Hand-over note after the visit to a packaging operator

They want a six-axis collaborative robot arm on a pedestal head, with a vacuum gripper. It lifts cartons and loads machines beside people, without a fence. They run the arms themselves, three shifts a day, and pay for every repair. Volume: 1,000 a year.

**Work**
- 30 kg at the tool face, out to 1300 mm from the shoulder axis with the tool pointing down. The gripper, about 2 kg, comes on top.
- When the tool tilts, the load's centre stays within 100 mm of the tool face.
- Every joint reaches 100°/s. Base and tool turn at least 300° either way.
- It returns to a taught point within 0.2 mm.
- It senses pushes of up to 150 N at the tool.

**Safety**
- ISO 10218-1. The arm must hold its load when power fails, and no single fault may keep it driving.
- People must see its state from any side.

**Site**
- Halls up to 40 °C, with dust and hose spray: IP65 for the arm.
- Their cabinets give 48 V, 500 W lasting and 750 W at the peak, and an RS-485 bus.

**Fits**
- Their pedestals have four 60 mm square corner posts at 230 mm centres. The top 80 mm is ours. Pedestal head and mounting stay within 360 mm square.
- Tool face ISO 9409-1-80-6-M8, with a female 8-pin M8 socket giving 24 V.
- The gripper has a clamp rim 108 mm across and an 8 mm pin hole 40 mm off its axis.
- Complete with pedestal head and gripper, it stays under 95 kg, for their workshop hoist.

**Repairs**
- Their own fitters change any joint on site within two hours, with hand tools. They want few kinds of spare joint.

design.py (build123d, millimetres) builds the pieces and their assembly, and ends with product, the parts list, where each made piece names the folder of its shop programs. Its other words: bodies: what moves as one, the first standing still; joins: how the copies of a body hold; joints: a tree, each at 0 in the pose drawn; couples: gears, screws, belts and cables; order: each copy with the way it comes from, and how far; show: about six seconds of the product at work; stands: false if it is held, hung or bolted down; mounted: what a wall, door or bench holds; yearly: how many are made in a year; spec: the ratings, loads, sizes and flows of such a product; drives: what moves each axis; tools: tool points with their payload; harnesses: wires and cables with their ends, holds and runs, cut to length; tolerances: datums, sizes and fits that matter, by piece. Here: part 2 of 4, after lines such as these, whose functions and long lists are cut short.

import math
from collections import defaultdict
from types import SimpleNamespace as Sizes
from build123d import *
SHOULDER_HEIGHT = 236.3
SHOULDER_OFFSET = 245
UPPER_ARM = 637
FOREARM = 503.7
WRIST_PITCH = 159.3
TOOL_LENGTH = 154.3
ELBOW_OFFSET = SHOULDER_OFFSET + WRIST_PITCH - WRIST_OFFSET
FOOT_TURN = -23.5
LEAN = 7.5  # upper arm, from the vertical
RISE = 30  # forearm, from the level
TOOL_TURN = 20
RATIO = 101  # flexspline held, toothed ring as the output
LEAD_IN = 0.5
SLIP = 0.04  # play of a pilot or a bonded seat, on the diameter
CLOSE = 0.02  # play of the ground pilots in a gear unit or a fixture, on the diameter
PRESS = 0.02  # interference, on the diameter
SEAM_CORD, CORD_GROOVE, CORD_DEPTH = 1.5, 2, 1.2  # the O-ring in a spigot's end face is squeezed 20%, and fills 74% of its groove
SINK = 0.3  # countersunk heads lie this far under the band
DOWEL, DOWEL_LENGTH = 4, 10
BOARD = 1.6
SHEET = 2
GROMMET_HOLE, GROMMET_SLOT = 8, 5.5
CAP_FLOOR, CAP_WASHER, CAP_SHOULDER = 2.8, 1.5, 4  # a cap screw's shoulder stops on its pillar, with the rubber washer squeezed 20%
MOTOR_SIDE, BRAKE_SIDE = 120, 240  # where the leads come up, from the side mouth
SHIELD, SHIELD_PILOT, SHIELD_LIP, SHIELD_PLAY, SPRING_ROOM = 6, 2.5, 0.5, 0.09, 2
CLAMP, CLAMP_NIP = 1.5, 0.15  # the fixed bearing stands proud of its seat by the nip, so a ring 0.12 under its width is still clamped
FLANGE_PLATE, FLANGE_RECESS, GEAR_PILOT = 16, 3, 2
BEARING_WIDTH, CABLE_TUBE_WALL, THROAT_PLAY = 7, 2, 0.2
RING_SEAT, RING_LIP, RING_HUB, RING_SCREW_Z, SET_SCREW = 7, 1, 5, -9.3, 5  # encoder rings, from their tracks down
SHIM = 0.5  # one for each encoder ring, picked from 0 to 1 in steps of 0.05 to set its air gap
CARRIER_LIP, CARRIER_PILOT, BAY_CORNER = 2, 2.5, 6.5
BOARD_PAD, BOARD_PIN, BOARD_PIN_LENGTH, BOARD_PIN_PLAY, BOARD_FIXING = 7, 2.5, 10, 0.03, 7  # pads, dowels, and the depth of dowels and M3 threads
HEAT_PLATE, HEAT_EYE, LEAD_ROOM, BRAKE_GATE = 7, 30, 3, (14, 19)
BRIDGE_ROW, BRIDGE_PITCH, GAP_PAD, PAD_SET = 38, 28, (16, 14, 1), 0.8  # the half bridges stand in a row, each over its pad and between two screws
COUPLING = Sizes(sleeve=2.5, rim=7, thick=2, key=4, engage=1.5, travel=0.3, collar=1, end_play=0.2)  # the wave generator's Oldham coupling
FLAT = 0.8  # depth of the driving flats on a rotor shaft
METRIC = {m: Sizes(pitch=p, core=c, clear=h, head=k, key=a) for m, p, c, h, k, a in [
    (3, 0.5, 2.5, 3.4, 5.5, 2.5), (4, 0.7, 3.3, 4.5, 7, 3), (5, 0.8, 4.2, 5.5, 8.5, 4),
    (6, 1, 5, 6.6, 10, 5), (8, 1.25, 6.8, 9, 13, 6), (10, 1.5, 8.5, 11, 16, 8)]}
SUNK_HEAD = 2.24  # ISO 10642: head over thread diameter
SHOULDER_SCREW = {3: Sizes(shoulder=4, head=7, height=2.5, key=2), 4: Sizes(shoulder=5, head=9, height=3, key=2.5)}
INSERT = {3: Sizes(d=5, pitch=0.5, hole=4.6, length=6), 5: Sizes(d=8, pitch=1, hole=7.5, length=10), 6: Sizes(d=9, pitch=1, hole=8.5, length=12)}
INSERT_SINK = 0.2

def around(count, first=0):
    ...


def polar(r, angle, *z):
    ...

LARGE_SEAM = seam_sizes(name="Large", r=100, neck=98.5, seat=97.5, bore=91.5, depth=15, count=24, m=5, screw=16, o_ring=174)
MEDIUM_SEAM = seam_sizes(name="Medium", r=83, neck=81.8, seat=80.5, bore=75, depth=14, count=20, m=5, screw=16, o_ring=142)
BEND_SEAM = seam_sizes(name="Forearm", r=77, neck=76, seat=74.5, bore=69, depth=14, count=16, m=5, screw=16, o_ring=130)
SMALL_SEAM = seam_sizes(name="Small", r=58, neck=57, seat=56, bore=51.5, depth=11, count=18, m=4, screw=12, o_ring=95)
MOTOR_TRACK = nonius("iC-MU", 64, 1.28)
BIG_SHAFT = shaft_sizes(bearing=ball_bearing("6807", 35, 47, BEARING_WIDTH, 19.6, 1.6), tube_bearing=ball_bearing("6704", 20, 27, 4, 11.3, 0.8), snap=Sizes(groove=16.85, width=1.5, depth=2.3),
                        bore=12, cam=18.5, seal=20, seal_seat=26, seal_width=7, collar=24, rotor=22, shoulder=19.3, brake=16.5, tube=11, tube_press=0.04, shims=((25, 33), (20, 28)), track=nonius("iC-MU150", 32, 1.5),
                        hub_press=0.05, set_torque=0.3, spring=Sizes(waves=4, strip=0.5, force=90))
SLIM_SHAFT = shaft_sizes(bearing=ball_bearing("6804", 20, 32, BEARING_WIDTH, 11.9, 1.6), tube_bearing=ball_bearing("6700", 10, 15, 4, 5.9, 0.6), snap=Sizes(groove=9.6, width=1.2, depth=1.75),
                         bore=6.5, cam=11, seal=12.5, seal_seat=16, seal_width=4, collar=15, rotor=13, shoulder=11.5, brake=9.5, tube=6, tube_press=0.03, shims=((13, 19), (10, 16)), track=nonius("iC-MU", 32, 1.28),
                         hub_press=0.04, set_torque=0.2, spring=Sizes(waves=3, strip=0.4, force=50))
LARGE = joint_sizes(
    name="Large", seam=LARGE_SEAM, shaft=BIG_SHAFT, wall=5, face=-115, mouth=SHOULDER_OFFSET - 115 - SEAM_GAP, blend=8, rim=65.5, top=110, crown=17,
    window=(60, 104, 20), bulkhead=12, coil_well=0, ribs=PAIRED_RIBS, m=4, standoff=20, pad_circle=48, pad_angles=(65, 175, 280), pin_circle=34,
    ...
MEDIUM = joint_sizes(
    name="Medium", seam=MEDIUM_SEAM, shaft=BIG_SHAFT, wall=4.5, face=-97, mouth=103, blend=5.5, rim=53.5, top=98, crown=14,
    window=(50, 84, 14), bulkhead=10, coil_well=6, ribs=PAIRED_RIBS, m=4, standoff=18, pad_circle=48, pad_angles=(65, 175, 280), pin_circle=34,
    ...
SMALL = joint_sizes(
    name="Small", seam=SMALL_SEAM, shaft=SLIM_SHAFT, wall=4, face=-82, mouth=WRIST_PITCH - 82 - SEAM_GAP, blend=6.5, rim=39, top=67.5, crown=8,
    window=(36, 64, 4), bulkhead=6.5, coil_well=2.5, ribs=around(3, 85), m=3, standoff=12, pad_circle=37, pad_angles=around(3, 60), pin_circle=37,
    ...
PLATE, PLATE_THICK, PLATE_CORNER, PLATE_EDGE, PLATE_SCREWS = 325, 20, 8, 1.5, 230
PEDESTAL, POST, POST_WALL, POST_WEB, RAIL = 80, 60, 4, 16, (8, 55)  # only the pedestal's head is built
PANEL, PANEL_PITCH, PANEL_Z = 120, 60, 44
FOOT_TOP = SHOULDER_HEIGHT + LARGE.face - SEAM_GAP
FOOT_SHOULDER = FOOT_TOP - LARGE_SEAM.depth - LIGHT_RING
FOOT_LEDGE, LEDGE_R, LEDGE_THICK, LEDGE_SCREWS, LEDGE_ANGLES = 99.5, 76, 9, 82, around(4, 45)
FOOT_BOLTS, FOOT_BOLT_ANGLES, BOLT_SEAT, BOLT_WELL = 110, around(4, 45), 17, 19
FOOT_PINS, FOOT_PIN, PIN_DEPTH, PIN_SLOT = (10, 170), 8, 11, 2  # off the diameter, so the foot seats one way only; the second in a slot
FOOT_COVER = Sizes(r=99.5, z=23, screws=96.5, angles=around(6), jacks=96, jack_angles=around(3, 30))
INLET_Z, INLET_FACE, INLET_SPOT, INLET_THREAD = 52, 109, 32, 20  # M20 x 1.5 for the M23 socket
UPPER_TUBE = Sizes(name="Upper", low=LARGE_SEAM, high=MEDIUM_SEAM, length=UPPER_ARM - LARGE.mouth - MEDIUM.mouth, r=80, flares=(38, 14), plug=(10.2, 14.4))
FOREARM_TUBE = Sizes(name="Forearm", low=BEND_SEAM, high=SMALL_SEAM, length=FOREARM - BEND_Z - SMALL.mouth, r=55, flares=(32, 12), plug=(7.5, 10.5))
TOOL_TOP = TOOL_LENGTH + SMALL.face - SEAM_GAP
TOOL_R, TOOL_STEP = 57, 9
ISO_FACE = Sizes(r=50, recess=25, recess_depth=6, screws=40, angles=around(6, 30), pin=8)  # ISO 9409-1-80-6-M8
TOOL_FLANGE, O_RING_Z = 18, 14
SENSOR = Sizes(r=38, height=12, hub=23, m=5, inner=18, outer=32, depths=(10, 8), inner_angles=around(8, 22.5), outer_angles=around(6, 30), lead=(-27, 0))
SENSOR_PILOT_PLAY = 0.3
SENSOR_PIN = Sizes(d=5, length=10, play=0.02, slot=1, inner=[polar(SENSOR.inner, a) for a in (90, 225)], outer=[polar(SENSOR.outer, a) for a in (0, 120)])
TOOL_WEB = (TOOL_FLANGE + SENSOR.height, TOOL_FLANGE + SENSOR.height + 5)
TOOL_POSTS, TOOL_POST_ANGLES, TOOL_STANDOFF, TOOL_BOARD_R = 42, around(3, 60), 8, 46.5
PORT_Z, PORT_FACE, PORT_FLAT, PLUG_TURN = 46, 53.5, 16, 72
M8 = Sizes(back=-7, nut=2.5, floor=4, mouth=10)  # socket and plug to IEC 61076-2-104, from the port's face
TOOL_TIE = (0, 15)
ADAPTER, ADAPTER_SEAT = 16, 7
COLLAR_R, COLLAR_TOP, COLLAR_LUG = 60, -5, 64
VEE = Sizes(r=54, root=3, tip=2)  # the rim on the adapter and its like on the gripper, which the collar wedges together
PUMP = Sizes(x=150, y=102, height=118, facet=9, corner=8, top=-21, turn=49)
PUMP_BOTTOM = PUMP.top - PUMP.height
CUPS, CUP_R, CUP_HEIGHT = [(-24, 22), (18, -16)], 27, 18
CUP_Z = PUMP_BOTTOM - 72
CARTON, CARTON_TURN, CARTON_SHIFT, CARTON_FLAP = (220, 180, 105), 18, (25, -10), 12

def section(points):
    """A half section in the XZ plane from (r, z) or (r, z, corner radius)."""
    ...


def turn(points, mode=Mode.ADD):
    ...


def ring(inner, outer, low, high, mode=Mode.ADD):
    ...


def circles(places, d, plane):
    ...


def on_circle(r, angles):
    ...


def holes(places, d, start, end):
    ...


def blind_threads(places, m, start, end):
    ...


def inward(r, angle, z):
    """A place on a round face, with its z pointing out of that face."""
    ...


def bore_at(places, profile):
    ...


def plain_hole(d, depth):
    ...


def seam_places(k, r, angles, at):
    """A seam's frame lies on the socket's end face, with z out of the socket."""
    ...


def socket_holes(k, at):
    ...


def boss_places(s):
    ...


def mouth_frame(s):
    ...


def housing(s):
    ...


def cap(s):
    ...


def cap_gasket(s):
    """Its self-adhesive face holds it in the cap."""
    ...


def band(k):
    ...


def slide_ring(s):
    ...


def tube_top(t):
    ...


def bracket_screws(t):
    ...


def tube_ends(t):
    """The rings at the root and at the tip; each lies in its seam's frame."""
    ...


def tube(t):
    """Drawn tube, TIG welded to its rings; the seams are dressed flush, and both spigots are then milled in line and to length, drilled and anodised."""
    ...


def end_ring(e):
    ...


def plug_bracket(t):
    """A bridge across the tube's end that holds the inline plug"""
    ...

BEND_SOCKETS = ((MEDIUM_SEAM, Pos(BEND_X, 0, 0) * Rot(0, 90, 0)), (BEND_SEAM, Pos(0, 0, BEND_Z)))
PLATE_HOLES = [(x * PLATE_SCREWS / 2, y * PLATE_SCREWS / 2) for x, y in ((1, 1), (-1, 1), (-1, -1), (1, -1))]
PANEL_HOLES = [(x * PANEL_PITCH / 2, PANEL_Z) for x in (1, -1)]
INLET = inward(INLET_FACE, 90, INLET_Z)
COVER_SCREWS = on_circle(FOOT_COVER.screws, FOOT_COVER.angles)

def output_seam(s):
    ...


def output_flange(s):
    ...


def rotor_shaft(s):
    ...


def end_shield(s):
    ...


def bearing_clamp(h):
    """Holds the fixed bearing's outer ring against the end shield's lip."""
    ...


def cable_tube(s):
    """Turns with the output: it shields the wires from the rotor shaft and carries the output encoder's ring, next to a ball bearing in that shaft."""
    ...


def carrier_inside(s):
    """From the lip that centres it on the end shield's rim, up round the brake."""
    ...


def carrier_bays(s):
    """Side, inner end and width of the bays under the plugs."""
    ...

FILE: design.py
def carrier(s):
    """A bell on the end shield holds the drive board and its read heads on the joint's axis, by two dowels and screwed pads; nothing ties it to the cap.
    In the larger joints it is the heat plate: the bridges' 12 W go through vias and gap pads into its top, and down its wall into the housing's ribs."""
    pads, screws, low = s.board_posts + s.board_screws, on_circle(s.shield_screws, s.ribs), s.brake_z - CARRIER_PILOT
    with BuildPart() as part:
        turn([*carrier_inside(s), (s.carrier_r, s.board_z), (s.carrier_r, low)])
        with BuildSketch(Plane.XY.offset(s.board_z)):
            Circle(s.carrier_r + 1)
            with Locations(*pads):
                Circle(BOARD_PAD / 2, mode=Mode.SUBTRACT)
        extrude(amount=-s.pad_height, mode=Mode.SUBTRACT)
        with BuildSketch(Plane.XY.offset(low)):  # the bays; in a wrist, only a gate for the brake's leads
            for side, start, width in carrier_bays(s) if s.cooled else [(BRAKE_SIDE, 0, BRAKE_GATE[0])]:
                with PolarLocations(start + 30, 1, side):
                    RectangleRounded(60, width, BAY_CORNER)
        extrude(amount=s.board_z - low if s.cooled else BRAKE_GATE[1], mode=Mode.SUBTRACT)
        holes(screws, METRIC[s.m].clear, s.brake_z, s.board_z)
        holes(screws, 2 * s.m, s.screw_seat, s.board_z)
        blind_threads(pads, 3, s.board_z, s.board_z - BOARD_FIXING - 1)
        holes(s.board_pins, BOARD_PIN - PRESS, s.board_z, s.board_z - BOARD_FIXING)
    return part.part


def drive_board(s):
    with BuildPart() as part:
        with BuildSketch():
            Circle(s.inside - 1.5)
            Circle(s.shaft.tube_bore + 0.5, mode=Mode.SUBTRACT)
            for side, depth in ((0, s.plug_way), (MOTOR_SIDE, 10), (BRAKE_SIDE, 10)):  # wire notches; the bus plug passes the first
                with PolarLocations(s.inside, 1, side):
                    RectangleRounded(2 * depth, 18, 4, mode=Mode.SUBTRACT)
            with PolarLocations(s.post + 10, len(s.posts), s.posts[0]):  # 2 clear of the cap's bosses and pillars
                SlotCenterToCenter(20, 2 * (s.boss + 2), mode=Mode.SUBTRACT)
        extrude(amount=BOARD)
        holes(s.board_posts + s.board_screws, METRIC[3].clear, 0, BOARD)
        holes(s.board_pins, BOARD_PIN + BOARD_PIN_PLAY, 0, BOARD)
        if s.cooled:  # pegs of the Mega-Fit motor socket
            holes([Rot(0, 0, MOTOR_SIDE) * Pos(s.lead_plug - 2.3, side * 10.9) for side in (1, -1)], 3, 0, BOARD)
    return part.part


def cover_plate(s):
    with BuildPart() as part:
        with BuildSketch():
            Circle(s.post - s.boss - 2)
            with Locations(*[(s.bus_plug[0] + 10, side * (s.bus_bay / 2 + 7)) for side in (1, -1)]):  # bays for the bus plugs, and a tongue between them
                RectangleRounded(s.bus_bay + 20, s.bus_bay, 4, mode=Mode.SUBTRACT)
            with Locations((s.eye / 2, 0)):
                SlotCenterToCenter(s.eye - 1, 14)
            with Locations((s.eye, 0)):  # the wires slip in through slots before the plate goes down, and the split grommets follow
                Rectangle(20, GROMMET_SLOT, align=(Align.MIN, Align.CENTER), mode=Mode.SUBTRACT)
            with PolarLocations(s.lead_plug / 2, 1, BRAKE_SIDE):
                Rectangle(s.lead_plug, GROMMET_SLOT, mode=Mode.SUBTRACT)
            with PolarLocations(s.lead_plug + 28 - s.lead_bay / 2, 2, MOTOR_SIDE, 2 * (BRAKE_SIDE - MOTOR_SIDE)):
                RectangleRounded(50, s.lead_bay, 4, mode=Mode.SUBTRACT)
        extrude(amount=SHEET)
        holes(s.board_posts, METRIC[3].clear, 0, SHEET)
        holes([(0, 0), (s.eye, 0)], GROMMET_HOLE, 0, SHEET)
    return part.part


# ================================================================ inside a joint, bought
def flexspline(s):
    # drawn round and without teeth, as are its ring and wave generator
    cup = s.floor - s.brim + 1
    with BuildPart() as part:
        turn([(s.gear - SLIP / 2, s.floor), (s.race + 1, s.floor), (s.race + 1, cup), (s.pitch - 1, cup), (s.pitch - 1, s.out + 1), (s.pitch, s.out + 1),
              (s.pitch, cup - 1), (s.gear - SLIP / 2, cup - 1)])
        holes(on_circle(s.gear_screws, s.gear_angles), METRIC[s.gear_m].clear, s.floor - s.brim, s.floor)
    return part.part


def toothed_ring(s):
    with BuildPart() as part:
        ring(s.pitch + 0.1, s.ring - CLOSE / 2, s.out, s.out + s.ring_width)
        holes(on_circle(s.ring_screws, s.ring_angles), METRIC[s.gear_m].clear, s.out, s.out + s.ring_width)
    return part.part


def flatted_bore(r, low, high):
    with BuildSketch(Plane.XY.offset(low)) as sketch:
        Circle(r)
        with Locations((r - FLAT + SLIP, 0)):
            Rectangle(5, 30, align=(Align.MIN, Align.CENTER), mode=Mode.SUBTRACT)
    extrude(sketch.sketch, high - low, mode=Mode.SUBTRACT)


def puller_holes(s):
    return on_circle(0.66 * s.pitch, (45, 225))


def cam_faces(s):
    return s.out + 1.5, s.out + s.ring_width - 1


def coupling_keys(s, z, first, play=0):
    """Two opposite keys of the Oldham ring or, with play, their slots."""
    c = COUPLING
    with BuildSketch(Plane.XY.offset(z)) as sketch:
        with PolarLocations(s.shaft.cam + (c.sleeve + c.rim) / 2 + 0.2, 2, first):
            Rectangle(c.rim - c.sleeve - 1 + 2 * play, c.key)
    return sketch.sketch


def wave_generator(s):
    (low, high), r, bore = cam_faces(s), s.pitch - 1.1, s.shaft.cam + COUPLING.sleeve + COUPLING.travel
    recess = low + COUPLING.collar + COUPLING.end_play
    with BuildPart() as part:
        turn([(bore + 1.2, low), (r, low, 0.5), (r, high, 0.5), (bore, high), (bore, recess), (bore + 1.2, recess)])
        for z in (low, high - 1):  # the gap between the rings of its thin bearing
            ring(0.8 * r, 0.94 * r, z, z + 1, Mode.SUBTRACT)
        extrude(coupling_keys(s, high, 90, COUPLING.travel), -COUPLING.engage - 0.1, mode=Mode.SUBTRACT)
        holes(puller_holes(s), s.m, low, high)
    return part.part


def oldham_ring(s):
    c, high = COUPLING, cam_faces(s)[1]
    with BuildPart() as part:
        ring(s.shaft.cam + c.sleeve + c.travel, s.shaft.cam + c.rim, high, high + c.thick)
        extrude(coupling_keys(s, high, 90), -c.engage)
        extrude(coupling_keys(s, high + c.thick, 0), c.engage)
    return part.part


def coupling_hub(s):
    """Pressed on the shaft and driven by its flat; its two collars take the wave generator's thrust."""
    c, (low, high) = COUPLING, cam_faces(s)
    sleeve, rim, top = s.shaft.cam + c.sleeve, s.shaft.cam + c.rim, high + 2 * c.thick
    with BuildPart() as part:
        turn([(0, low), (sleeve + 1.2, low), (sleeve + 1.2, low + c.collar), (sleeve, low + c.collar), (sleeve, high + c.thick), (rim, high + c.thick), (rim, top), (0, top)])
        extrude(coupling_keys(s, top, 0, 2 * c.travel), -c.thick, mode=Mode.SUBTRACT)
        flatted_bore(s.shaft.cam, low, top)
        holes([(0, 0)], 2 * s.shaft.cam, top - 1.5, top)
    return part.part


def raceway(s, play):
    middle, roller = s.floor - s.brim - s.race_width / 2, s.race_width / 9
    return [(s.race + play, middle - roller), (s.race + play + roller, middle), (s.race + play, middle + roller)]


def roller_outer_ring(s):
    high = s.floor - s.brim
    low = high - s.race_width
    with BuildPart() as part:
        turn([(s.race + 0.05, low), *raceway(s, 0.05), (s.race + 0.05, high), (s.gear - SLIP / 2, high), (s.gear - SLIP / 2, low)])
        holes(on_circle(s.gear_screws, s.gear_angles), METRIC[s.gear_m].clear, low, high)
    return part.part


def roller_inner_ring(s):
    """Its lip centres the toothed ring, which centres the output flange."""
    low, high = s.out + s.ring_width, s.floor - s.brim - 1
    with BuildPart() as part:
        turn([(s.race, low - GEAR_PILOT), *raceway(s, 0), (s.race, high), (s.pitch + 1.5, high), (s.pitch + 1.5, low), (s.ring, low),
              (s.ring, low - GEAR_PILOT + LEAD_IN), (s.ring + LEAD_IN, low - GEAR_PILOT)])
        holes(on_circle(s.ring_screws, s.ring_angles), s.gear_m, low, low + 2.5 * s.gear_m)
    return part.part


def stator(s):
    low, high, coil = s.stator_z, s.stator_z + s.stator_length, s.stator - 3
    with BuildPart() as part:
        turn([(s.air_gap + 1.5, low, 2), (coil, low, 2), (coil, high, 1), (s.air_gap + 1.5, high, 2)])
        ring(s.air_gap + 0.3, s.stator - SLIP / 2, *s.stack)
    return part.part


def rotor(s):
    low, high = s.stack
    with BuildPart() as part:
        ring(s.shaft.rotor, s.air_gap - 0.3, low, high)
        ring(0, s.shaft.collar + 0.5, low, s.rotor_seat, Mode.SUBTRACT)
        with BuildSketch(Plane.XY.offset(low)):  # gaps between sixteen magnets
            with PolarLocations(s.air_gap, 16):
                Rectangle(5, 1.5)
        extrude(amount=high - low, mode=Mode.SUBTRACT)
    return part.part


def brake_magnet(s):
    """Coil body, sprung armature and fixed plate, on three spacers."""
    bore, places = s.shaft.outer + 2, on_circle(s.brake_screws, s.brake_angles)
    with BuildPart() as part:
        ring(bore, s.brake, s.brake_z, s.brake_top - 7.3)
        ring(bore, s.brake, s.brake_top - 7, s.brake_top - 4.5)
        ring(bore, s.brake, s.brake_top - 2, s.brake_top)
        extrude(circles(places, s.m + 3, Plane.XY.offset(s.brake_z)), s.brake_length)
        holes(places, METRIC[s.m].clear, s.brake_z, s.brake_top)
    return part.part


def brake_disc(s):
    with BuildPart() as part:
        ring(0, s.brake_screws - s.m / 2 - 2.5, s.brake_top - 4.4, s.brake_top - 2.1)
        ring(0, s.shaft.brake + 4, s.brake_top - 10, s.brake_top - 1)
        flatted_bore(s.shaft.brake, s.brake_z, s.brake_top)
    return part.part


def set_screw_tip(h):
    return inward(h.brake - FLAT, 0, RING_SCREW_Z)


def motor_encoder_ring(h):
    """z = 0 is the magnetic track. Its lip stops on a shim at the shaft's end, which keeps the tube's bearing in; a set screw holds it on the flat.
    That screw bears over the bearing's seat: a torque driver tightens it to set_torque (Nm), with threadlocker, and the bearing has C3 clearance."""
    t, hub, lip, floor = MOTOR_TRACK, h.brake + RING_HUB, h.tube_bearing.outer - 1, RING_LIP - RING_SEAT
    with BuildPart() as part:
        turn([(h.brake + 0.3, -12), (hub, -12), (hub, -RING_SEAT), (t.outer, -RING_SEAT), (t.outer, 0), (t.inner, 0), (t.inner, floor), (lip, floor),
              (lip, -RING_SEAT), (h.brake, -RING_SEAT), (h.brake, -11.7)])
        extrude(circles([(0, 0)], 3, Plane(set_screw_tip(h))), RING_HUB + 1, mode=Mode.SUBTRACT)
    return part.part


def output_encoder_ring(h):
    """Pressed on by its hub until its lip stops on the cable tube's end. A puller, set in the tube's mouth and behind the motor's ring, draws both rings off."""
    bore, lip = h.tube_journal - h.tube_press / 2, h.tube_bore + 0.3
    with BuildPart() as part:
        turn([(bore + 0.3, -5.5), (h.track.outer, -5.5), (h.track.outer, 0), (lip, 0, 0.6), (lip, -RING_LIP), (bore, -RING_LIP), (bore, -5.2)])
    return part.part


def ball_track(b, play):
    r, middle = b.race + play, b.width / 2
    return [(r, 0), (r, middle - b.ball), (r + b.ball, middle, b.ball * 5 / 8), (r, middle + b.ball), (r, b.width)]


def bearing_inner_ring(b):
    with BuildPart() as part:
        turn([(b.inner, 0), *ball_track(b, 0), (b.inner, b.width)])
    return part.part


def bearing_outer_ring(b):
    with BuildPart() as part:
        turn([(b.outer, 0, 0.3), *ball_track(b, 0.05), (b.outer, b.width, 0.3)])
    return part.part


def snap_ring(h):
    with BuildPart() as part:
        ring(h.snap.groove, h.snap.groove + h.snap.depth, 0, h.snap.width)
        with Locations((h.journal, 0)):
            Box(10, 3, 10, mode=Mode.SUBTRACT)
    return part.part


def washer(bore, d, thick):
    with BuildPart() as part:
        ring(bore / 2, d / 2, 0, thick)
    return part.part


def shim(bore, d):
    return washer(bore + 0.1, d - 0.1, SHIM)


def make_gap_pad():
    with BuildPart() as part:
        Box(*GAP_PAD, align=(Align.CENTER, Align.CENTER, Align.MIN))
    return part.part


def wave_spring(h):
    """3.2 high when free; drawn 0.2 into the bearing's outer ring"""
    waves, strip, width = h.spring.waves, h.spring.strip, 2.2
    rise = (SPRING_ROOM + 0.2 - strip) / 2
    with BuildPart() as wave:
        for phase in range(0, 361, 30):
            with BuildSketch(Plane(Rot(0, 0, phase / waves) * Plane.XZ.location)):
                with Locations((h.outer - 1.3, strip / 2 + rise + rise * math.sin(math.radians(phase)))):
                    Rectangle(width, strip)
        loft()
    with BuildPart() as part:
        add([Rot(0, 0, angle) * wave.part for angle in around(waves)])
    return part.part


def lip_seal(shaft, bore, width):
    """Its rubber case is 0.2 over the bore; the lip is drawn as it lies on the shaft."""
    seat = bore + 0.1
    with BuildPart() as part:
        turn([(seat, 0), (seat, width), (seat - 1.2, width), (seat - 1.2, 1.2), (shaft + 1.6, 1.2), (shaft + 1.2, width - 1), (shaft + 0.4, width - 1),
              (shaft - 0.04, width - 2), (shaft + 0.6, 0)])
    return part.part


# ================================================================ tool end
PORT = inward(PORT_FACE, 0, PORT_Z)


def tool_housing_profiles():
    k, c, bore = SMALL_SEAM, LEAD_IN, ISO_FACE.r + 0.3
    floor, seat = TOOL_TOP - k.depth, SENSOR.r + SENSOR_PILOT_PLAY / 2
    outside = [(k.seat, TOOL_TOP), (k.seat, floor), (TOOL_R, floor), (TOOL_R, TOOL_STEP + 1.5), (TOOL_R - 1.5, TOOL_STEP)]
    board_side = [(k.bore + c, TOOL_TOP), (k.bore, TOOL_TOP - c), (k.bore, floor), (k.step, floor), (k.step, TOOL_WEB[1]), (12, TOOL_WEB[1])]
    sensor_side = [(bore + c, TOOL_STEP), (bore, TOOL_STEP + 3 * c), (bore, TOOL_WEB[0] - 2), (seat + c, TOOL_WEB[0] - 2), (seat, TOOL_WEB[0] - 2 + c),
                   (seat, TOOL_WEB[0]), (12, TOOL_WEB[0])]
    return outside, board_side, sensor_side


def make_tool_housing():
    outside, board_side, sensor_side = tool_housing_profiles()
    with BuildPart() as part:
        turn(outside + sensor_side + board_side[::-1])
        holes(on_circle(SENSOR.outer, SENSOR.outer_angles), METRIC[SENSOR.m].clear, *TOOL_WEB)
        holes(on_circle(TOOL_POSTS, TOOL_POST_ANGLES), 3, TOOL_WEB[0] - 2, TOOL_WEB[1])
        holes([SENSOR.lead], 11, *TOOL_WEB)
        holes(SENSOR_PIN.outer, SENSOR_PIN.d - PRESS, *TOOL_WEB)
        recess = [(PORT_FACE + out, PORT_Z + side * (PORT_FLAT / 2 + out)) for out, side in ((0, -1), (5, -1), (5, 1), (0, 1))]
        extrude(section(recess), 30, both=True, mode=Mode.SUBTRACT)
        bore_at([PORT], plain_hole(8, 9))
        socket_holes(SMALL_SEAM, Pos(0, 0, TOOL_TOP))
    return part.part


O_RING_GROOVE = (ISO_FACE.r - 1.3, O_RING_Z - 1.4, O_RING_Z + 1.4)
SENSOR_PILOT, TOOL_THREAD, TOOL_SCREW_SEAT = 10, 11, 11


def make_tool_flange():
    f, c, pilot = ISO_FACE, LEAD_IN, SENSOR_PILOT - SENSOR_PILOT_PLAY / 2
    with BuildPart() as part:
        turn([(0, f.recess_depth), (f.recess, f.recess_depth), (f.recess, c), (f.recess + c, 0), (f.r - c, 0), (f.r, c), (f.r, TOOL_FLANGE - c), (f.r - c, TOOL_FLANGE),
              (pilot, TOOL_FLANGE), (pilot, TOOL_FLANGE + 2 - c), (pilot - c, TOOL_FLANGE + 2), (0, TOOL_FLANGE + 2)])
        ring(O_RING_GROOVE[0], f.r, *O_RING_GROOVE[1:], Mode.SUBTRACT)
        blind_threads(on_circle(f.screws, f.angles), 8, 0, TOOL_THREAD)
        holes([(f.screws, 0)], f.pin, 0, 9)
        holes(on_circle(SENSOR.inner, SENSOR.inner_angles), 2 * SENSOR.m, 0, TOOL_SCREW_SEAT)
        holes(on_circle(SENSOR.inner, SENSOR.inner_angles), METRIC[SENSOR.m].clear, 0, TOOL_FLANGE)
        holes(SENSOR_PIN.inner, SENSOR_PIN.d - PRESS, TOOL_FLANGE, TOOL_FLANGE - SENSOR_PIN.length / 2)
    return part.part


def make_force_sensor():
    with BuildPart() as part:
        turn([(0, 2.5), (SENSOR_PILOT, 2.5), (SENSOR_PILOT, 0), (SENSOR.hub, 0), (SENSOR.hub, 1), (SENSOR.r - SLIP / 2, 1), (SENSOR.r - SLIP / 2, SENSOR.height), (0, SENSOR.height)])
        holes(on_circle(SENSOR.inner, SENSOR.inner_angles), SENSOR.m, 0, SENSOR.depths[0])
        holes(on_circle(SENSOR.outer, SENSOR.outer_angles), SENSOR.m, SENSOR.height - SENSOR.depths[1], SENSOR.height)
        for (hole, slot), face, side in ((SENSOR_PIN.inner, 0, 1), (SENSOR_PIN.outer, SENSOR.height, -1)):
            with BuildSketch(Plane.XY.offset(face)):
                with Locations(hole):
                    Circle((SENSOR_PIN.d + SENSOR_PIN.play) / 2)
                with Locations(slot):
                    SlotCenterToCenter(SENSOR_PIN.slot, SENSOR_PIN.d + SENSOR_PIN.play, rotation=math.degrees(math.atan2(slot[1] - hole[1], slot[0] - hole[0])))
            extrude(amount=side * (SENSOR_PIN.length / 2 + 0.5), mode=Mode.SUBTRACT)
    return part.part


def make_tool_board():
    with BuildPart() as part:
        with BuildSketch():
            Circle(TOOL_BOARD_R)
            with Locations((TOOL_BOARD_R, 0)):  # room behind the M8 socket
                RectangleRounded(36, 20, 4, mode=Mode.SUBTRACT)
        extrude(amount=BOARD)
        holes(on_circle(TOOL_POSTS, TOOL_POST_ANGLES), 3.2, 0, BOARD)
        holes([SENSOR.lead], 11, 0, BOARD)
        holes([(TOOL_TIE[0] + x, TOOL_TIE[1]) for x in (-3.5, 3.5)], 4, 0, BOARD)  # for a cable tie
    return part.part


def make_tool_o_ring():
    with BuildPart() as part:
        Torus(O_RING_GROOVE[0] + 0.8, 1)
    return part.part


def make_tool_socket():
    """It is turned until its key points the plug's way, and locked by its nut."""
    with BuildPart() as part:
        turn([(0, M8.back), (4, M8.back), (4, M8.floor - 1), (5, M8.floor - 1), (5, M8.mouth), (4, M8.mouth), (4, M8.floor), (2.7, M8.floor), (2.7, M8.mouth), (0, M8.mouth)])
        holes([(0, 0), *on_circle(1.9, around(7))], 0.7, M8.floor + 1, M8.mouth)
        holes([(-2.7, 0)], 1, M8.floor, M8.mouth)  # keyway
    return part.part


def make_tool_socket_nut():
    with BuildPart() as part:
        with BuildSketch():
            RegularPolygon(5.5, 6, major_radius=False)
            Circle(4, mode=Mode.SUBTRACT)
        extrude(amount=M8.nut)
    return part.part


def make_base_socket():
    with BuildPart() as part:
        ring(0, INLET_THREAD / 2, -16, 0)
        ring(0, 11.5, 0, 22)
        with BuildSketch():
            RegularPolygon(12.5, 6, major_radius=False)
        extrude(amount=12)
        holes([(0, 0)], 19, 14, 22)
        extrude(circles([(0, 0), *on_circle(5.5, around(6))], 2, Plane.XY.offset(14)), 6)
    return part.part


# ================================================================ gripper
def adapter_profile():
    f, c, pilot = ISO_FACE, LEAD_IN, ISO_FACE.recess - SLIP / 2
    return [(pilot - c, 4), (pilot, 4 - c), (pilot, 0), (f.r - c, 0), (f.r, -c), (f.r, VEE.root - ADAPTER), (VEE.r, VEE.tip - ADAPTER), (VEE.r, -ADAPTER)]


def make_gripper_adapter():
    f = ISO_FACE
    with BuildPart() as part:  # mates with ISO 9409-1-80-6-M8; its pin goes on into the gripper
        turn([(0, 4), *adapter_profile(), (0, -ADAPTER)])
        holes(on_circle(f.screws, f.angles), METRIC[8].clear, -ADAPTER, 0)
        holes(on_circle(f.screws, f.angles), 14, -ADAPTER, -ADAPTER_SEAT)
        holes([(f.screws, 0)], f.pin - PRESS, -ADAPTER, 0)
    return part.part


COLLAR_SCREW = Pos(7, -COLLAR_LUG, (COLLAR_TOP + PUMP.top) / 2) * Rot(0, 90, 0)
COLLAR_THREAD = Rot(0, 0, 180) * COLLAR_SCREW


def make_gripper_collar():
    """One of two like halves; its groove takes both rims, so the gripper stays on even with slack screws."""
    bore, floor, flank = ISO_FACE.r + 0.4, VEE.r + 0.4, lambda r: VEE.root + (VEE.tip - VEE.root) * (r - ISO_FACE.r) / (VEE.r - ISO_FACE.r)
    with BuildPart() as part:
        turn([(bore, PUMP.top + 0.2), (COLLAR_R, PUMP.top + 0.2), (COLLAR_R, COLLAR_TOP - 1), (COLLAR_R - 1, COLLAR_TOP), (bore, COLLAR_TOP),
              (bore, flank(bore) - ADAPTER), (floor, flank(floor) - ADAPTER), (floor, -flank(floor) - ADAPTER), (bore, -flank(bore) - ADAPTER)])
        for side, length in ((-1, 7), (1, 13)):  # lugs
            with Locations((0, side * (COLLAR_LUG - 1), COLLAR_SCREW.position.Z)):
                Box(2 * length, 14, 12)
        split(bisect_by=Plane.YZ.offset(1), keep=Keep.TOP)
        bore_at([COLLAR_SCREW], [(0, 12), (4.5, 12), (4.5, 0), (2.75, 0), (2.75, -7), (0, -7)])
        bore_at([COLLAR_THREAD], plain_hole(5, 21))
    return part.part


PUMP_PLUG = (-66, 8, PUMP.top)
PUMP_SCREWS, PUMP_WELL = [(x * 56, y * 34) for x in (1, -1) for y in (1, -1)], 4


def make_vacuum_unit():
    with BuildPart() as part:
        with BuildSketch(Plane.XY.offset(PUMP_BOTTOM)) as plan:
            Rectangle(PUMP.x, PUMP.y)
            chamfer(plan.vertices(), PUMP.facet)
            fillet(plan.vertices(), PUMP.corner)
        extrude(amount=PUMP.height)
        fillet(part.edges().filter_by(Plane.XY), 4)
        turn([(0, PUMP.top), (ISO_FACE.r, PUMP.top), (ISO_FACE.r, -ADAPTER - VEE.root), (VEE.r, -ADAPTER - VEE.tip), (VEE.r, -ADAPTER), (0, -ADAPTER)])
        holes([polar(ISO_FACE.screws, TOOL_TURN - PUMP.turn)], ISO_FACE.pin + 0.1, PUMP.top, -ADAPTER)
        ring(0, 36, PUMP_BOTTOM - 8, PUMP_BOTTOM)
        with BuildSketch(Plane.XZ.offset(PUMP.y / 2)):  # exhaust perforation
            with Locations((4, PUMP.top - PUMP.height / 2)):
                with GridLocations(11, 11, 10, 9):
                    Circle(1.2)
        extrude(amount=-2, mode=Mode.SUBTRACT)
        holes(PUMP_SCREWS, 8, PUMP_BOTTOM, PUMP_BOTTOM + PUMP_WELL)
        holes([(0, 0)], 10, PUMP_BOTTOM - 8, PUMP_BOTTOM + 20)
    return part.part


def make_gripper_screw_head():
    with BuildPart() as part:
        turn([(0, 0), (3, 0), (3, 3, 1), (0, 3)])
        key_socket(2.5, 3, 1.5)
    return part.part


def make_gripper_lamp():
    with BuildPart() as part:
        with BuildSketch(Plane.YZ.offset(-PUMP.x / 2)):
            with Locations((6, PUMP_BOTTOM + 52)):
                SlotOverall(46, 10)
        extrude(amount=-3)
    return part.part


def make_gripper_display():
    with BuildPart() as part:
        with BuildSketch(Plane.YZ.offset(-PUMP.x / 2)):
            with Locations((6, PUMP_BOTTOM + 25)):
                RectangleRounded(38, 24, 2)
        extrude(amount=-1)
    return part.part


HOLDER_BUTTON = (-22, PUMP_BOTTOM - 20)
VALVE_FACE, VALVE_SCREWS = 41, [(x, PUMP_BOTTOM - 32) for x in (10, 22)]


def make_cup_holder():
    top, stems = PUMP_BOTTOM - 8, CUP_Z + CUP_HEIGHT
    with BuildPart() as part:
        with BuildSketch(Plane.XY.offset(top)):
            RectangleRounded(70, 68, 8)
        extrude(amount=-32)
        extrude(circles([(0, top - 15)], 26, Plane.YZ), 54)  # setting knob
        extrude(circles([HOLDER_BUTTON], 18, Plane.XZ), 40)  # release button
        with Locations((14, 5 - VALVE_FACE, top - 17)):  # valve
            Box(38, 10, 28)
        extrude(circles(CUPS, 22, Plane.XY.offset(stems)), top - 32 - stems)
        holes([(x + u, y + v) for x, y in CUPS for u, v in on_circle(11.3, around(16))], 2, stems, top - 32)  # grip ribs of the cups' nuts
        extrude(circles(CUPS, 12.5, Plane.XY.offset(stems)), -5)
        extrude(circles(CUPS, 14, Plane.XY.offset(stems - 5)), -2, taper=30)  # barbs
        holes([(0, 0)], 10, top - 22, top)
        holes(CUPS, 6, stems - 7, top - 18)
        holes([(0, 0)], 62, top - 24, top - 18)
    return part.part


def make_holder_bezel():
    with BuildPart() as part:
        for d, mode in ((18, Mode.ADD), (11, Mode.SUBTRACT)):
            extrude(circles([HOLDER_BUTTON], d, Plane.XZ.offset(40)), 2, mode=mode)
    return part.part


def make_holder_latch():
    with BuildPart() as part:
        with BuildSketch(Plane.XZ.offset(VALVE_FACE)):
            with Locations((-1, PUMP_BOTTOM - 25)):
                RectangleRounded(7, 28, 2)
        extrude(amount=1.5)
        extrude(circles([(-1, PUMP_BOTTOM - 25 + z) for z in (8, -8)], 5, Plane.XZ.offset(VALVE_FACE)), 3.5)
    return part.part


def make_suction_cup():
    with BuildPart() as part:
        turn([(6, CUP_HEIGHT), (14, CUP_HEIGHT), (21, 12), (15, 7), (CUP_R, 1.5), (CUP_R, 0), (CUP_R - 3, 0), (11, 6.5), (17, 12), (6, CUP_HEIGHT - 5)])
    return part.part


def make_tool_plug():
    """Angled M8 plug: z along the socket, the cable leaves along -x."""
    with BuildPart() as part:
        turn([(2.8, M8.floor + 1), (4, M8.floor + 1), (4, M8.mouth), (5.5, M8.mouth), (5.5, 17), (6.5, 17), (6.5, 32, 4), (0, 32), (0, M8.mouth), (2.8, M8.mouth)])
        extrude(circles([(0, 25)], 10, Plane.YZ), -14)
    return part.part


def make_gripper_plug():
    with BuildPart() as part:
        turn([(0, 0), (5, 0), (5, 26), (3.5, 36), (0, 36)])
    return part.part


def make_carton():
    # an empty folded box, drawn solid
    with BuildPart() as part:
        Box(*CARTON, align=(Align.CENTER, Align.CENTER, Align.MAX))
        fillet(part.edges(), 2)
        with Locations(Pos(CARTON[0] / 2 - 2, 0, -2) * Rot(0, -CARTON_FLAP, 0)):  # the lid's flap stands ajar
            Box(2, CARTON[1] - 6, CARTON[2] - 4, align=(Align.MIN, Align.CENTER, Align.MAX))
    return part.part


# ================================================================ standard parts
def key_socket(across, top, depth):
    with BuildSketch(Plane.XY.offset(top)) as sketch:
        RegularPolygon(across / 2, 6, major_radius=False)
    extrude(sketch.sketch, -depth, mode=Mode.SUBTRACT)


def shank(m, length):
    tip = min(0.12 * m, 0.6)
    return [(0, -length), (m / 2 - tip, -length), (m / 2, tip - length)]


def cap_screw(m, length):
    head = METRIC[m].head / 2
    with BuildPart() as part:
        turn([*shank(m, length), (m / 2, 0), (head, 0), (head, 0.9 * m), (head - 0.1 * m, m), (0, m)])
        key_socket(METRIC[m].key, m, 0.55 * m)
    return part.part


def sunk_screw(m, length):
    head = SUNK_HEAD * m / 2
    with BuildPart() as part:
        turn([*shank(m, length), (m / 2, m / 2 - head), (head, 0), (0, 0)])
        key_socket(0.62 * m, 0, 0.44 * m)
    return part.part


def button_screw(m, length):
    with BuildPart() as part:
        turn([*shank(m, length), (m / 2, 0), (0.875 * m, 0), (0.875 * m, 0.08 * m), (0.7 * m, 0.42 * m, m / 2), (0.35 * m, 0.55 * m), (0, 0.55 * m)])
        key_socket(m * 2 / 3, 0.55 * m, 0.35 * m)
    return part.part


def shoulder_screw(m):
    k = SHOULDER_SCREW[m]
    with BuildPart() as part:
        turn([*shank(m, CAP_SHOULDER + 1.5 * m), (m / 2, -CAP_SHOULDER), (k.shoulder / 2, -CAP_SHOULDER), (k.shoulder / 2, 0), (k.head / 2, 0), (k.head / 2, k.height, 1.2), (0, k.height)])
        key_socket(k.key, k.height, 0.55 * m)
    return part.part


def cap_washer(m):
    return washer(SHOULDER_SCREW[m].shoulder, SHOULDER_SCREW[m].head, CAP_WASHER)


def thread_insert(m):
    k = INSERT[m]
    with BuildPart() as part:
        turn([(m / 2, 0), (k.d / 2, 0), (k.d / 2, k.length - 2 * k.pitch), (k.hole / 2 - 0.1, k.length), (m / 2, k.length)])
    return part.part


def set_screw(m, length):
    with BuildPart() as part:
        turn([*shank(m, length), (m / 2, 0), (0, 0)])
        key_socket(m / 2, 0, 0.52 * m)
    return part.part


def dowel(d, length):
    with BuildPart() as part:
        Cylinder(d / 2, length, align=(Align.CENTER, Align.CENTER, Align.MIN))
        chamfer(part.edges().filter_by(GeomType.CIRCLE), min(0.1 * d, 0.4))
    return part.part


def grommet(bore):
    neck = GROMMET_HOLE / 2
    with BuildPart() as part:
        turn([(bore / 2, -2), (neck, -2), (neck + 0.8, 0), (neck, 0), (neck, SHEET), (neck + 1.5, SHEET), (neck + 1.5, SHEET + 1.5, 1), (bore / 2, SHEET + 1.5)])
    return part.part


def standoff_socket(m, length):
    return min(2 * m + 1, length - 1)


def standoff(m, length, stud=None):
    with BuildPart() as part:
        with BuildSketch():
            RegularPolygon(METRIC[m].head / 2, 6, major_radius=False)
        extrude(amount=length)
        ring(0, m / 2, -(stud or 2 * m), 0)
        holes([(0, 0)], m, length - standoff_socket(m, length), length)
    return part.part


# ================================================================ the pieces that come in several sizes
def make_bearing_6807_inner_ring():
    return bearing_inner_ring(BIG_SHAFT.bearing)


def make_bearing_6807_outer_ring():
    return bearing_outer_ring(BIG_SHAFT.bearing)


def make_wave_spring_6807():
    return wave_spring(BIG_SHAFT)


def make_bearing_clamp_6807():
    return bearing_clamp(BIG_SHAFT)


def make_snap_ring_35():
    return snap_ring(BIG_SHAFT)


def make_bearing_6704_inner_ring():
    return bearing_inner_ring(BIG_SHAFT.tube_bearing)


def make_bearing_6704_outer_ring():
    return bearing_outer_ring(BIG_SHAFT.tube_bearing)


def make_shaft_seal_40():
    return lip_seal(BIG_SHAFT.seal, BIG_SHAFT.seal_seat, BIG_SHAFT.seal_width)


def make_motor_encoder_ring_33():
    return motor_encoder_ring(BIG_SHAFT)


def make_output_encoder_ring_20():
    return output_encoder_ring(BIG_SHAFT)


def make_upper_tube():
    return tube(UPPER_TUBE)


def make_upper_root_ring():
    return end_ring(tube_ends(UPPER_TUBE)[0])

def make_upper_tip_ring():
    return end_ring(tube_ends(UPPER_TUBE)[1])


def make_upper_plug_bracket():
    return plug_bracket(UPPER_TUBE)


def make_forearm_tube():
    return tube(FOREARM_TUBE)


def make_forearm_root_ring():
    return end_ring(tube_ends(FOREARM_TUBE)[0])


def make_forearm_tip_ring():
    return end_ring(tube_ends(FOREARM_TUBE)[1])


def make_forearm_plug_bracket():
    return plug_bracket(FOREARM_TUBE)


def make_forearm_band():
    return band(BEND_SEAM)


def make_bearing_6804_inner_ring():
    return bearing_inner_ring(SLIM_SHAFT.bearing)


def make_bearing_6804_outer_ring():
    return bearing_outer_ring(SLIM_SHAFT.bearing)


def make_wave_spring_6804():
    return wave_spring(SLIM_SHAFT)


def make_bearing_clamp_6804():
    return bearing_clamp(SLIM_SHAFT)


def make_snap_ring_20():
    return snap_ring(SLIM_SHAFT)


def make_bearing_6700_inner_ring():
    return bearing_inner_ring(SLIM_SHAFT.tube_bearing)


def make_bearing_6700_outer_ring():
    return bearing_outer_ring(SLIM_SHAFT.tube_bearing)


def make_shaft_seal_25():
    return lip_seal(SLIM_SHAFT.seal, SLIM_SHAFT.seal_seat, SLIM_SHAFT.seal_width)


def make_motor_encoder_ring_19():
    return motor_encoder_ring(SLIM_SHAFT)


def make_output_encoder_ring_10():
    return output_encoder_ring(SLIM_SHAFT)


def make_large_housing():
    return housing(LARGE)


def make_large_stator():
    return stator(LARGE)


def make_large_flexspline():
    return flexspline(LARGE)


def make_large_roller_bearing_outer_ring():
    return roller_outer_ring(LARGE)


def make_large_end_shield():
    return end_shield(LARGE)


def make_large_brake_magnet():
    return brake_magnet(LARGE)


def make_large_heat_plate():
    return carrier(LARGE)


def make_large_drive_board():
    return drive_board(LARGE)


def make_large_cover_plate():
    return cover_plate(LARGE)


def make_large_roller_bearing_inner_ring():
    return roller_inner_ring(LARGE)


def make_large_toothed_ring():
    return toothed_ring(LARGE)


def make_large_output_flange():
    return output_flange(LARGE)


def make_large_cable_tube():
    return cable_tube(LARGE)


def make_large_rotor_shaft():
    return rotor_shaft(LARGE)


def make_large_rotor():
    return rotor(LARGE)


def make_large_wave_generator():
    return wave_generator(LARGE)


def make_large_oldham_ring():
    return oldham_ring(LARGE)


def make_large_coupling_hub():
    return coupling_hub(LARGE)


def make_large_brake_disc():
    return brake_disc(LARGE)


def make_large_output_seal():
    return lip_seal(LARGE.seal, LARGE.seal_seat, LARGE.seal_width)


def make_large_slide_ring():
    return slide_ring(LARGE)


def make_large_band():
    return band(LARGE_SEAM)


def make_large_cap_gasket():
    return cap_gasket(LARGE)


def make_large_cap():
    return cap(LARGE)


def make_medium_housing():
    return housing(MEDIUM)


def make_medium_stator():
    return stator(MEDIUM)


def make_medium_flexspline():
    return flexspline(MEDIUM)


def make_medium_roller_bearing_outer_ring():
    return roller_outer_ring(MEDIUM)


def make_medium_end_shield():
    return end_shield(MEDIUM)


def make_medium_brake_magnet():
    return brake_magnet(MEDIUM)


def make_medium_heat_plate():
    return carrier(MEDIUM)


def make_medium_drive_board():
    return drive_board(MEDIUM)


def make_medium_cover_plate():
    return cover_plate(MEDIUM)


def make_medium_roller_bearing_inner_ring():
    return roller_inner_ring(MEDIUM)


def make_medium_toothed_ring():
    return toothed_ring(MEDIUM)


def make_medium_output_flange():
    return output_flange(MEDIUM)


def make_medium_cable_tube():
    return cable_tube(MEDIUM)


def make_medium_rotor_shaft():
    return rotor_shaft(MEDIUM)


def make_medium_rotor():
    return rotor(MEDIUM)


def make_medium_wave_generator():
    return wave_generator(MEDIUM)


def make_medium_oldham_ring():
    return oldham_ring(MEDIUM)


def make_medium_coupling_hub():
    return coupling_hub(MEDIUM)


def make_medium_brake_disc():
    return brake_disc(MEDIUM)


def make_medium_output_seal():
    return lip_seal(MEDIUM.seal, MEDIUM.seal_seat, MEDIUM.seal_width)


def make_medium_slide_ring():
    return slide_ring(MEDIUM)


def make_medium_band():
    return band(MEDIUM_SEAM)


def make_medium_cap_gasket():
    return cap_gasket(MEDIUM)


def make_medium_cap():
    return cap(MEDIUM)


def make_small_housing():
    return housing(SMALL)


def make_small_stator():
    return stator(SMALL)


def make_small_flexspline():
    return flexspline(SMALL)


def make_small_roller_bearing_outer_ring():
    return roller_outer_ring(SMALL)


def make_small_end_shield():
    return end_shield(SMALL)


def make_small_brake_magnet():
    return brake_magnet(SMALL)


def make_small_board_carrier():
    return carrier(SMALL)


def make_small_drive_board():
    return drive_board(SMALL)


def make_small_cover_plate():
    return cover_plate(SMALL)


def make_small_roller_bearing_inner_ring():
    return roller_inner_ring(SMALL)


def make_small_toothed_ring():
    return toothed_ring(SMALL)


def make_small_output_flange():
    return output_flange(SMALL)


def make_small_cable_tube():
    return cable_tube(SMALL)


def make_small_rotor_shaft():
    return rotor_shaft(SMALL)


def make_small_rotor():
    return rotor(SMALL)


def make_small_wave_generator():
    return wave_generator(SMALL)


def make_small_oldham_ring():
    return oldham_ring(SMALL)


def make_small_coupling_hub():
    return coupling_hub(SMALL)


def make_small_brake_disc():
    return brake_disc(SMALL)


def make_small_output_seal():
    return lip_seal(SMALL.seal, SMALL.seal_seat, SMALL.seal_width)


def make_small_slide_ring():
    return slide_ring(SMALL)


def make_small_band():
    return band(SMALL_SEAM)


def make_small_cap_gasket():
    return cap_gasket(SMALL)


def make_small_cap():
    return cap(SMALL)


# ================================================================ where everything sits, and the order it goes in
def way(frame, x, y, z):
    """A direction of that frame, in the product's."""
    return [round(v, 6) for v in (frame * Pos(x, y, z)).position - frame.position]


def spot(frame, x, y, z):
    return [round(v, 3) for v in (frame * Pos(x, y, z)).position]


def frame_at(origin, x, z):
    return Plane(origin, x_dir=x, z_dir=z).location


X, Y, Z = Vector(1, 0, 0), Vector(0, 1, 0), Vector(0, 0, 1)
UP_ARM, ALONG_FOREARM = Z.rotate(Axis.Y, -LEAN), Z.rotate(Axis.Y, RISE - 90)
GROUND = Rot(0, 0, FOOT_TURN)
FOOT = GROUND * Pos(0, 0, PEDESTAL + PLATE_THICK)
J1 = frame_at(FOOT.position + Z * SHOULDER_HEIGHT, Y, Z)
J2 = frame_at(J1.position + Y * SHOULDER_OFFSET, UP_ARM, Y)
J3 = frame_at(J2.position + UP_ARM * UPPER_ARM, -UP_ARM, Y)
BEND = frame_at(J3.position - Y * ELBOW_OFFSET, Y, ALONG_FOREARM)
J4 = frame_at(BEND.position + ALONG_FOREARM * FOREARM, -ALONG_FOREARM, -Y)
J5 = frame_at(J4.position + Y * WRIST_PITCH, -Y, X)
J6 = frame_at(J5.position - X * WRIST_PITCH, X, Z)
TOOL = J6 * Pos(0, 0, -TOOL_LENGTH) * Rot(0, 0, TOOL_TURN)
GRIPPER = TOOL * Rot(0, 0, PUMP.turn - TOOL_TURN)
FLIP = Rot(180, 0, 0)

PLACES, BODIES = defaultdict(list), defaultdict(list)
JOINS, JOINTS, COUPLES, DRIVES, ORDER, MODULES = [], [], [], [], [], []


def place(piece, at, body):
    PLACES[piece].append(at)
    BODIES[body].append(f"{piece}-{len(PLACES[piece])}")
    return BODIES[body][-1]


def pattern(piece, frame, places, z, body, down=True):
    """Screws or standoffs that bear at z, with their shanks down or up."""
    return [place(piece, frame * Pos(x, y, z) * (Pos() if down else FLIP), body) for x, y in places]


def put(names, frame, side, travel):
    return {"put": [names] if isinstance(names, str) else names, "from": way(frame, 0, 0, side), "travel": travel}


def seal_spigot(k, at, body):
    return put(place(f"{k.name} seam O ring", at * Pos(0, 0, CORD_DEPTH / 2 - k.depth), body), at, -1, 20)


def pin_spigot(k, at, spigot, body):
    hole = seam_places(k, k.seat - SINK, [0], at)[0]
    pin = place("Seam pin", hole * Pos(0, 0, -DOWEL_LENGTH), body)
    JOINS.append([pin, spigot, "press"])
    return put(pin, hole, 1, 15)


def close_seam(k, at, body):
    """Screws and band of the seam whose socket ends at that frame."""
    steps = []
    for hole in seam_places(k, k.seat - SINK, k.angles, at):
        steps.append(put(place(f"Seam screw M{k.m}", hole, body), hole, 1, 20))
    return steps + [{"put": [place(f"{k.name} band", at, body)], "in_place": "wound"}]  # a closed band, stretched over the housing


def joint_module(name, s, at, housed, driven, socket, bundles, housing_moves=False):
    """One joint, built aside. Its housing belongs to the body `housed`; its output sits in `socket`, on the body `driven`.
    bundles: the wires' diameter at its centre and toward its side mouth."""
    h, spins, reach = s.shaft, f"{name} rotor", s.top - s.face
    out = socket * output_seam(s).inverse()
    fixed = lambda piece, shift=Pos(): place(f"{s.name} {piece}", at * shift, housed)
    moved = lambda piece, shift=Pos(): place(f"{s.name} {piece}", out * shift, driven)
    turned = at * Rot(0, 0, 180)  # flats and set screw face the low side of the rim
    spun = lambda piece: place(f"{s.name} {piece}", turned, spins)
    bearing = lambda b, z, *bodies: [place(f"Bearing {b.name} {side} ring", at * Pos(0, 0, z), on) for side, on in zip(("inner", "outer"), bodies)]

    case, coils, flex, race = fixed("housing"), fixed("stator"), fixed("flexspline"), fixed("roller bearing outer ring")
    shield, magnet, bell = fixed("end shield"), fixed("brake magnet"), fixed(s.carrier)
    board, plate = fixed("drive board", Pos(0, 0, s.board_z)), fixed("cover plate", Pos(0, 0, s.plate_z))
    inner, teeth, flange, guide = moved("roller bearing inner ring"), moved("toothed ring"), moved("output flange"), moved("cable tube", Pos(0, 0, s.tube_z))
    shaft, magnets, cam, disc = spun("rotor shaft"), spun("rotor"), spun("wave generator"), spun("brake disc")
    slider, hub = spun("Oldham ring"), spun("coupling hub")
    front, rear = bearing(h.bearing, s.front_bearing, spins, driven), bearing(h.bearing, s.rear_bearing, spins, housed)
    steady = bearing(h.tube_bearing, s.shaft_top - h.tube_bearing.width, driven, spins)
    spring = place(f"Wave spring {h.bearing.name}", at * Pos(0, 0, s.spring_z), driven)
    clamp = place(f"Bearing clamp {h.bearing.name}", at * Pos(0, 0, s.rear_bearing - CLAMP), housed)
    snap = place(f"Snap ring {2 * h.journal:g}", at * Pos(0, 0, s.rear_bearing + BEARING_WIDTH), spins)
    shaft_seal = place(f"Shaft seal {2 * h.seal:g}", at * Pos(0, 0, s.floor + h.seal_width) * FLIP, housed)
    output_seal = fixed("output seal", Pos(0, 0, s.face + 0.5))
    tracks = turned * Pos(0, 0, s.track_z)
    motor_ring, output_ring = place(f"Motor encoder ring {2 * h.brake:g}", tracks, spins), place(f"Output encoder ring {2 * h.tube_end:g}", tracks, driven)
    grub = place("Set screw", tracks * set_screw_tip(h) * Pos(0, 0, SET_SCREW), spins)
    grips = [place(f"Grommet {bore}", at * Pos(x, 0, s.plate_z), housed) for bore, x in zip(bundles, (0, s.eye))]
    motor_shim, output_shim = (place("Encoder shim {}x{}".format(*size), at * Pos(0, 0, z), on) for size, z, on in zip(h.shims, (s.shaft_top, s.spring_z), (spins, driven)))
    pins = pattern("Board pin", at, s.board_pins, s.board_z - BOARD_FIXING, housed)
    pillars = [place(f"Standoff M{s.m}x{n}", at * boss * Pos(s.post, 0) * Rot(0, 0, 30), housed) for boss, n in zip(boss_places(s), s.pillars)]
    JOINS.extend([[coils, case, "glue"], [shaft_seal, case, "press"], [output_seal, case, "press"], [guide, flange, "press"], [output_ring, guide, "press"],
                  *([piece, shaft, "press"] for piece in (magnets, hub, front[0], rear[0], steady[1])), *([pin, bell, "press"] for pin in pins)])
    board_steps = [put(board, at, 1, s.top), put(pattern(f"Board standoff M3x{s.standoff}", at, s.board_posts, s.board_z + BOARD, housed), at, 1, s.top)]
    if s.cooled:
        pads = [place("Gap pad", at * Rot(0, 0, MOTOR_SIDE) * Pos(BRIDGE_ROW, k * BRIDGE_PITCH, s.board_z - PAD_SET), housed) for k in (-1, 0, 1)]
        JOINS.extend([pad, bell, "glue"] for pad in pads)
        board_steps = [put(pads, at, 1, s.top), *board_steps, put(pattern("Screw M3x8", at, s.board_screws, s.board_z + BOARD, housed), at, 1, s.top)]
    # Shaft, rotor, end shield, brake and board carrier go in as one, on two guide rods in their screw holes; the coupling's hub is pressed on against the shaft's other end.
    # The air gaps are set on the way, to 0.5 within 0.1: a depth gauge on the carrier's pads reads the shaft's end, for the motor ring's shim,
    # and later, through the shaft, a bar across the gear's output face, for the shim under the cable tube's shoulder.
    shield_steps = [{"put": [shield]}, put(rear, at, -1, 20), put(clamp, at, -1, 20),
                    put(pattern("Clamp screw", at, h.clamp_screws, s.rear_bearing - CLAMP, housed, False), at, -1, 20)]
    shaft_steps = [{"put": [shaft]}, put(magnets, at, 1, reach), put(steady, at, 1, 20),
                   {"group": f"{name} shield", "steps": shield_steps}, put(f"@{name} shield", at, 1, reach), put(snap, at, 1, s.top),
                   put([magnet, disc], at, 1, reach),
                   put(pattern(f"Screw M{s.m}x{s.brake_screw}", at, on_circle(s.brake_screws, s.brake_angles), s.brake_top, housed), at, 1, reach),
                   put(motor_shim, at, 1, 20), put(motor_ring, at, 1, 20), put(grub, tracks * set_screw_tip(h), 1, 30),
                   {"group": f"{name} carrier", "steps": [{"put": [bell]}, put(pins, at, 1, 20)]}, put(f"@{name} carrier", at, 1, s.top)]
    steps = [
        {"put": [case]}, put(pattern(f"Insert M{s.gear_m}", at, on_circle(s.gear_screws, s.gear_angles), s.floor + INSERT_SINK, housed), at, -1, reach),
        put(coils, at, 1, reach), put(shaft_seal, at, -1, reach), put([flex, race, inner, teeth], at, -1, reach),
        put(pattern(f"Screw M{s.gear_m}x{s.gear_screw}", at, on_circle(s.gear_screws, s.gear_angles), s.floor - s.brim - s.race_width, housed, False), at, -1, reach),
        {"group": f"{name} shaft", "steps": shaft_steps}, put(f"@{name} shaft", at, 1, reach + 20),
        put(pattern(f"Screw M{s.m}x{s.shield_screw}", at, on_circle(s.shield_screws, s.ribs), s.screw_seat, housed), at, 1, reach),
        put([cam, slider, hub], at, -1, reach), put(front, at, -1, reach), put(output_seal, at, -1, reach),
        {"group": f"{name} output", "steps": [{"put": [flange]}, put(output_shim, at, 1, 30), put(guide, at, 1, 30), put(spring, at, 1, reach)]}, put(f"@{name} output", at, -1, reach),
        put(pattern(f"Screw M{s.gear_m}x{s.ring_screw}", out, on_circle(s.ring_screws, s.ring_angles), s.out - FLANGE_PLATE, driven, False), at, -1, 70),
        put(output_ring, at, 1, s.top), *board_steps,
        put(moved("slide ring", output_seam(s)), at, -1, 30), pin_spigot(s.seam, socket, flange, driven), seal_spigot(s.seam, socket, driven)]
    closing = [put(plate, at, 1, s.top), put(pattern("Screw M3x8", at, s.board_posts, s.plate_z + SHEET, housed), at, 1, s.top), put(grips, at, 1, s.top), put(pillars, at, 1, s.top)]
    ORDER.append({"group": name, "steps": steps})

    parent, child, sense = (driven, housed, -1) if housing_moves else (housed, driven, 1)
    axis = {"type": "hinge", "axis": way(at, 0, 0, 1)}
    # every joint can turn twice round, without a stop; the controller limits the elbow, and keeps the arm off itself and off its pedestal
    JOINTS.append({"name": name, "on": parent, "moves": child, "at": spot(at, 0, 0, s.floor - s.brim - s.race_width / 2), "range": [-360, 360], **axis})
    JOINTS.append({"name": spins, "on": housed, "moves": spins, "at": spot(at, 0, 0, s.rear_bearing + BEARING_WIDTH / 2), **axis})
    COUPLES.append({"follows": spins, "drive": name, "ratio": sense * RATIO, "between": [cam, teeth], "unit": True})
    DRIVES.append({"joint": name, "by": [coils, magnets], "rated": s.rated, "peak": s.peak, "speed": s.speed, "brake": True})
    MODULES.append(Sizes(name=name, s=s, at=at, body=housed, case=case, coils=coils, magnet=magnet, board=board, grips=grips, out=out, closing=closing))
    return MODULES[-1]


def mount(group, k, socket, body, side=1):
    ORDER.extend([put(group, socket, side, 60), *close_seam(k, socket, body)])


def tube_group(t, at, body):
    pipe, bracket = place(f"{t.name} tube", at, body), place(f"{t.name} plug bracket", at * Pos(0, 0, -t.low.depth - SHEET), body)
    screws = pattern("Screw M3x8", at, bracket_screws(t), -t.low.depth - SHEET, body, False)
    root, tip = (place(e.name, frame, body) for e, frame in zip(tube_ends(t), (at, at * tube_top(t))))
    JOINS.extend([[root, pipe, "weld"], [tip, pipe, "weld"]])
    pins = [pin_spigot(t.low, at, root, body), pin_spigot(t.high, at * tube_top(t), tip, body)]
    seals = [seal_spigot(t.low, at, body), seal_spigot(t.high, at * tube_top(t), body)]
    ORDER.append({"group": f"{body} tube", "steps": [{"put": [pipe]}, put(root, at, -1, 20), put(tip, at, 1, 20), *pins, put(bracket, at, -1, 20), put(screws, at, -1, 20), *seals]})
    return f"@{body} tube"


# pedestal head, plate and foot
POSTS = [place("Pedestal post", GROUND * Rot(0, 0, angle) * Pos(*PLATE_HOLES[0]), "base") for angle in around(4)]
ORDER.append({"put": POSTS})
for angle in around(4):
    side = GROUND * Rot(0, 0, angle) * Pos(0, -(PLATE_SCREWS + POST) / 2, 0) * Rot(90, 0, 0)
    ORDER.append(put(place("Pedestal rail", side, "base"), side, 1, 10))
    for corner in (side * Pos(x * (PLATE_SCREWS - PANEL_PITCH) / 2, 0) for x in (1, -1)):
        ORDER.extend([put(place("Pedestal panel", corner, "base"), side, 1, 10), put(pattern("Panel screw", corner, PANEL_HOLES, SHEET, "base"), side, 1, 20)])
ORDER.append(put(place("Base plate", FOOT * Pos(0, 0, -PLATE_THICK), "base"), FOOT, 1, 10))
PLATE_FIXING = pattern("Plate screw", FOOT, PLATE_HOLES, -SINK, "base")
FOOT_DOWELS = pattern("Dowel 8x16", FOOT, on_circle(FOOT_BOLTS, FOOT_PINS), -10, "base")
JOINS.extend([pin, "Base plate-1", "press"] for pin in FOOT_DOWELS)
JOINS.append(["Light ring-1", "Foot-1", "glue"])
ORDER.extend([put(PLATE_FIXING, FOOT, 1, 50), put(FOOT_DOWELS, FOOT, 1, 20)])
FOOT_STEPS = [
    {"put": [place("Foot", FOOT, "base")]},
    put(place("Base socket", FOOT * INLET, "base"), FOOT * INLET, 1, 40),
    put(place("Base board", FOOT * Pos(0, 0, FOOT_LEDGE), "base"), FOOT, 1, 40),
    put(pattern("Screw M3x8", FOOT, on_circle(LEDGE_SCREWS, LEDGE_ANGLES), FOOT_LEDGE + BOARD, "base"), FOOT, 1, 40),
    put(place("Grommet 5", FOOT * Pos(0, 0, FOOT_LEDGE + BOARD - SHEET), "base"), FOOT, 1, 40),
    put(place("Light ring", FOOT * Pos(0, 0, FOOT_SHOULDER), "base"), FOOT, 1, 40)]

# the arm, from the base out
FOOT_SOCKET, TOOL_SOCKET = FOOT * Pos(0, 0, FOOT_TOP), TOOL * Pos(0, 0, TOOL_TOP)
UPPER, FORE, ELBOW_SOCKET = J2 * mouth_frame(LARGE), BEND * BEND_SOCKETS[1][1], BEND * BEND_SOCKETS[0][1]
BASE = joint_module("base", LARGE, J1, "shoulder link", "base", FOOT_SOCKET, (5, 5), True)
FOOT_STEPS += [  # on the bench, while the foot is open from below
    ORDER.pop(), put("@base", FOOT, 1, 60), *close_seam(LARGE_SEAM, FOOT_SOCKET, "base"),
    put(place("Foot cover", FOOT * Pos(0, 0, FOOT_COVER.z - SHEET), "base"), FOOT, -1, 30),
    put(pattern("Screw M3x8", FOOT, COVER_SCREWS, FOOT_COVER.z - SHEET, "base", False), FOOT, -1, 40)]
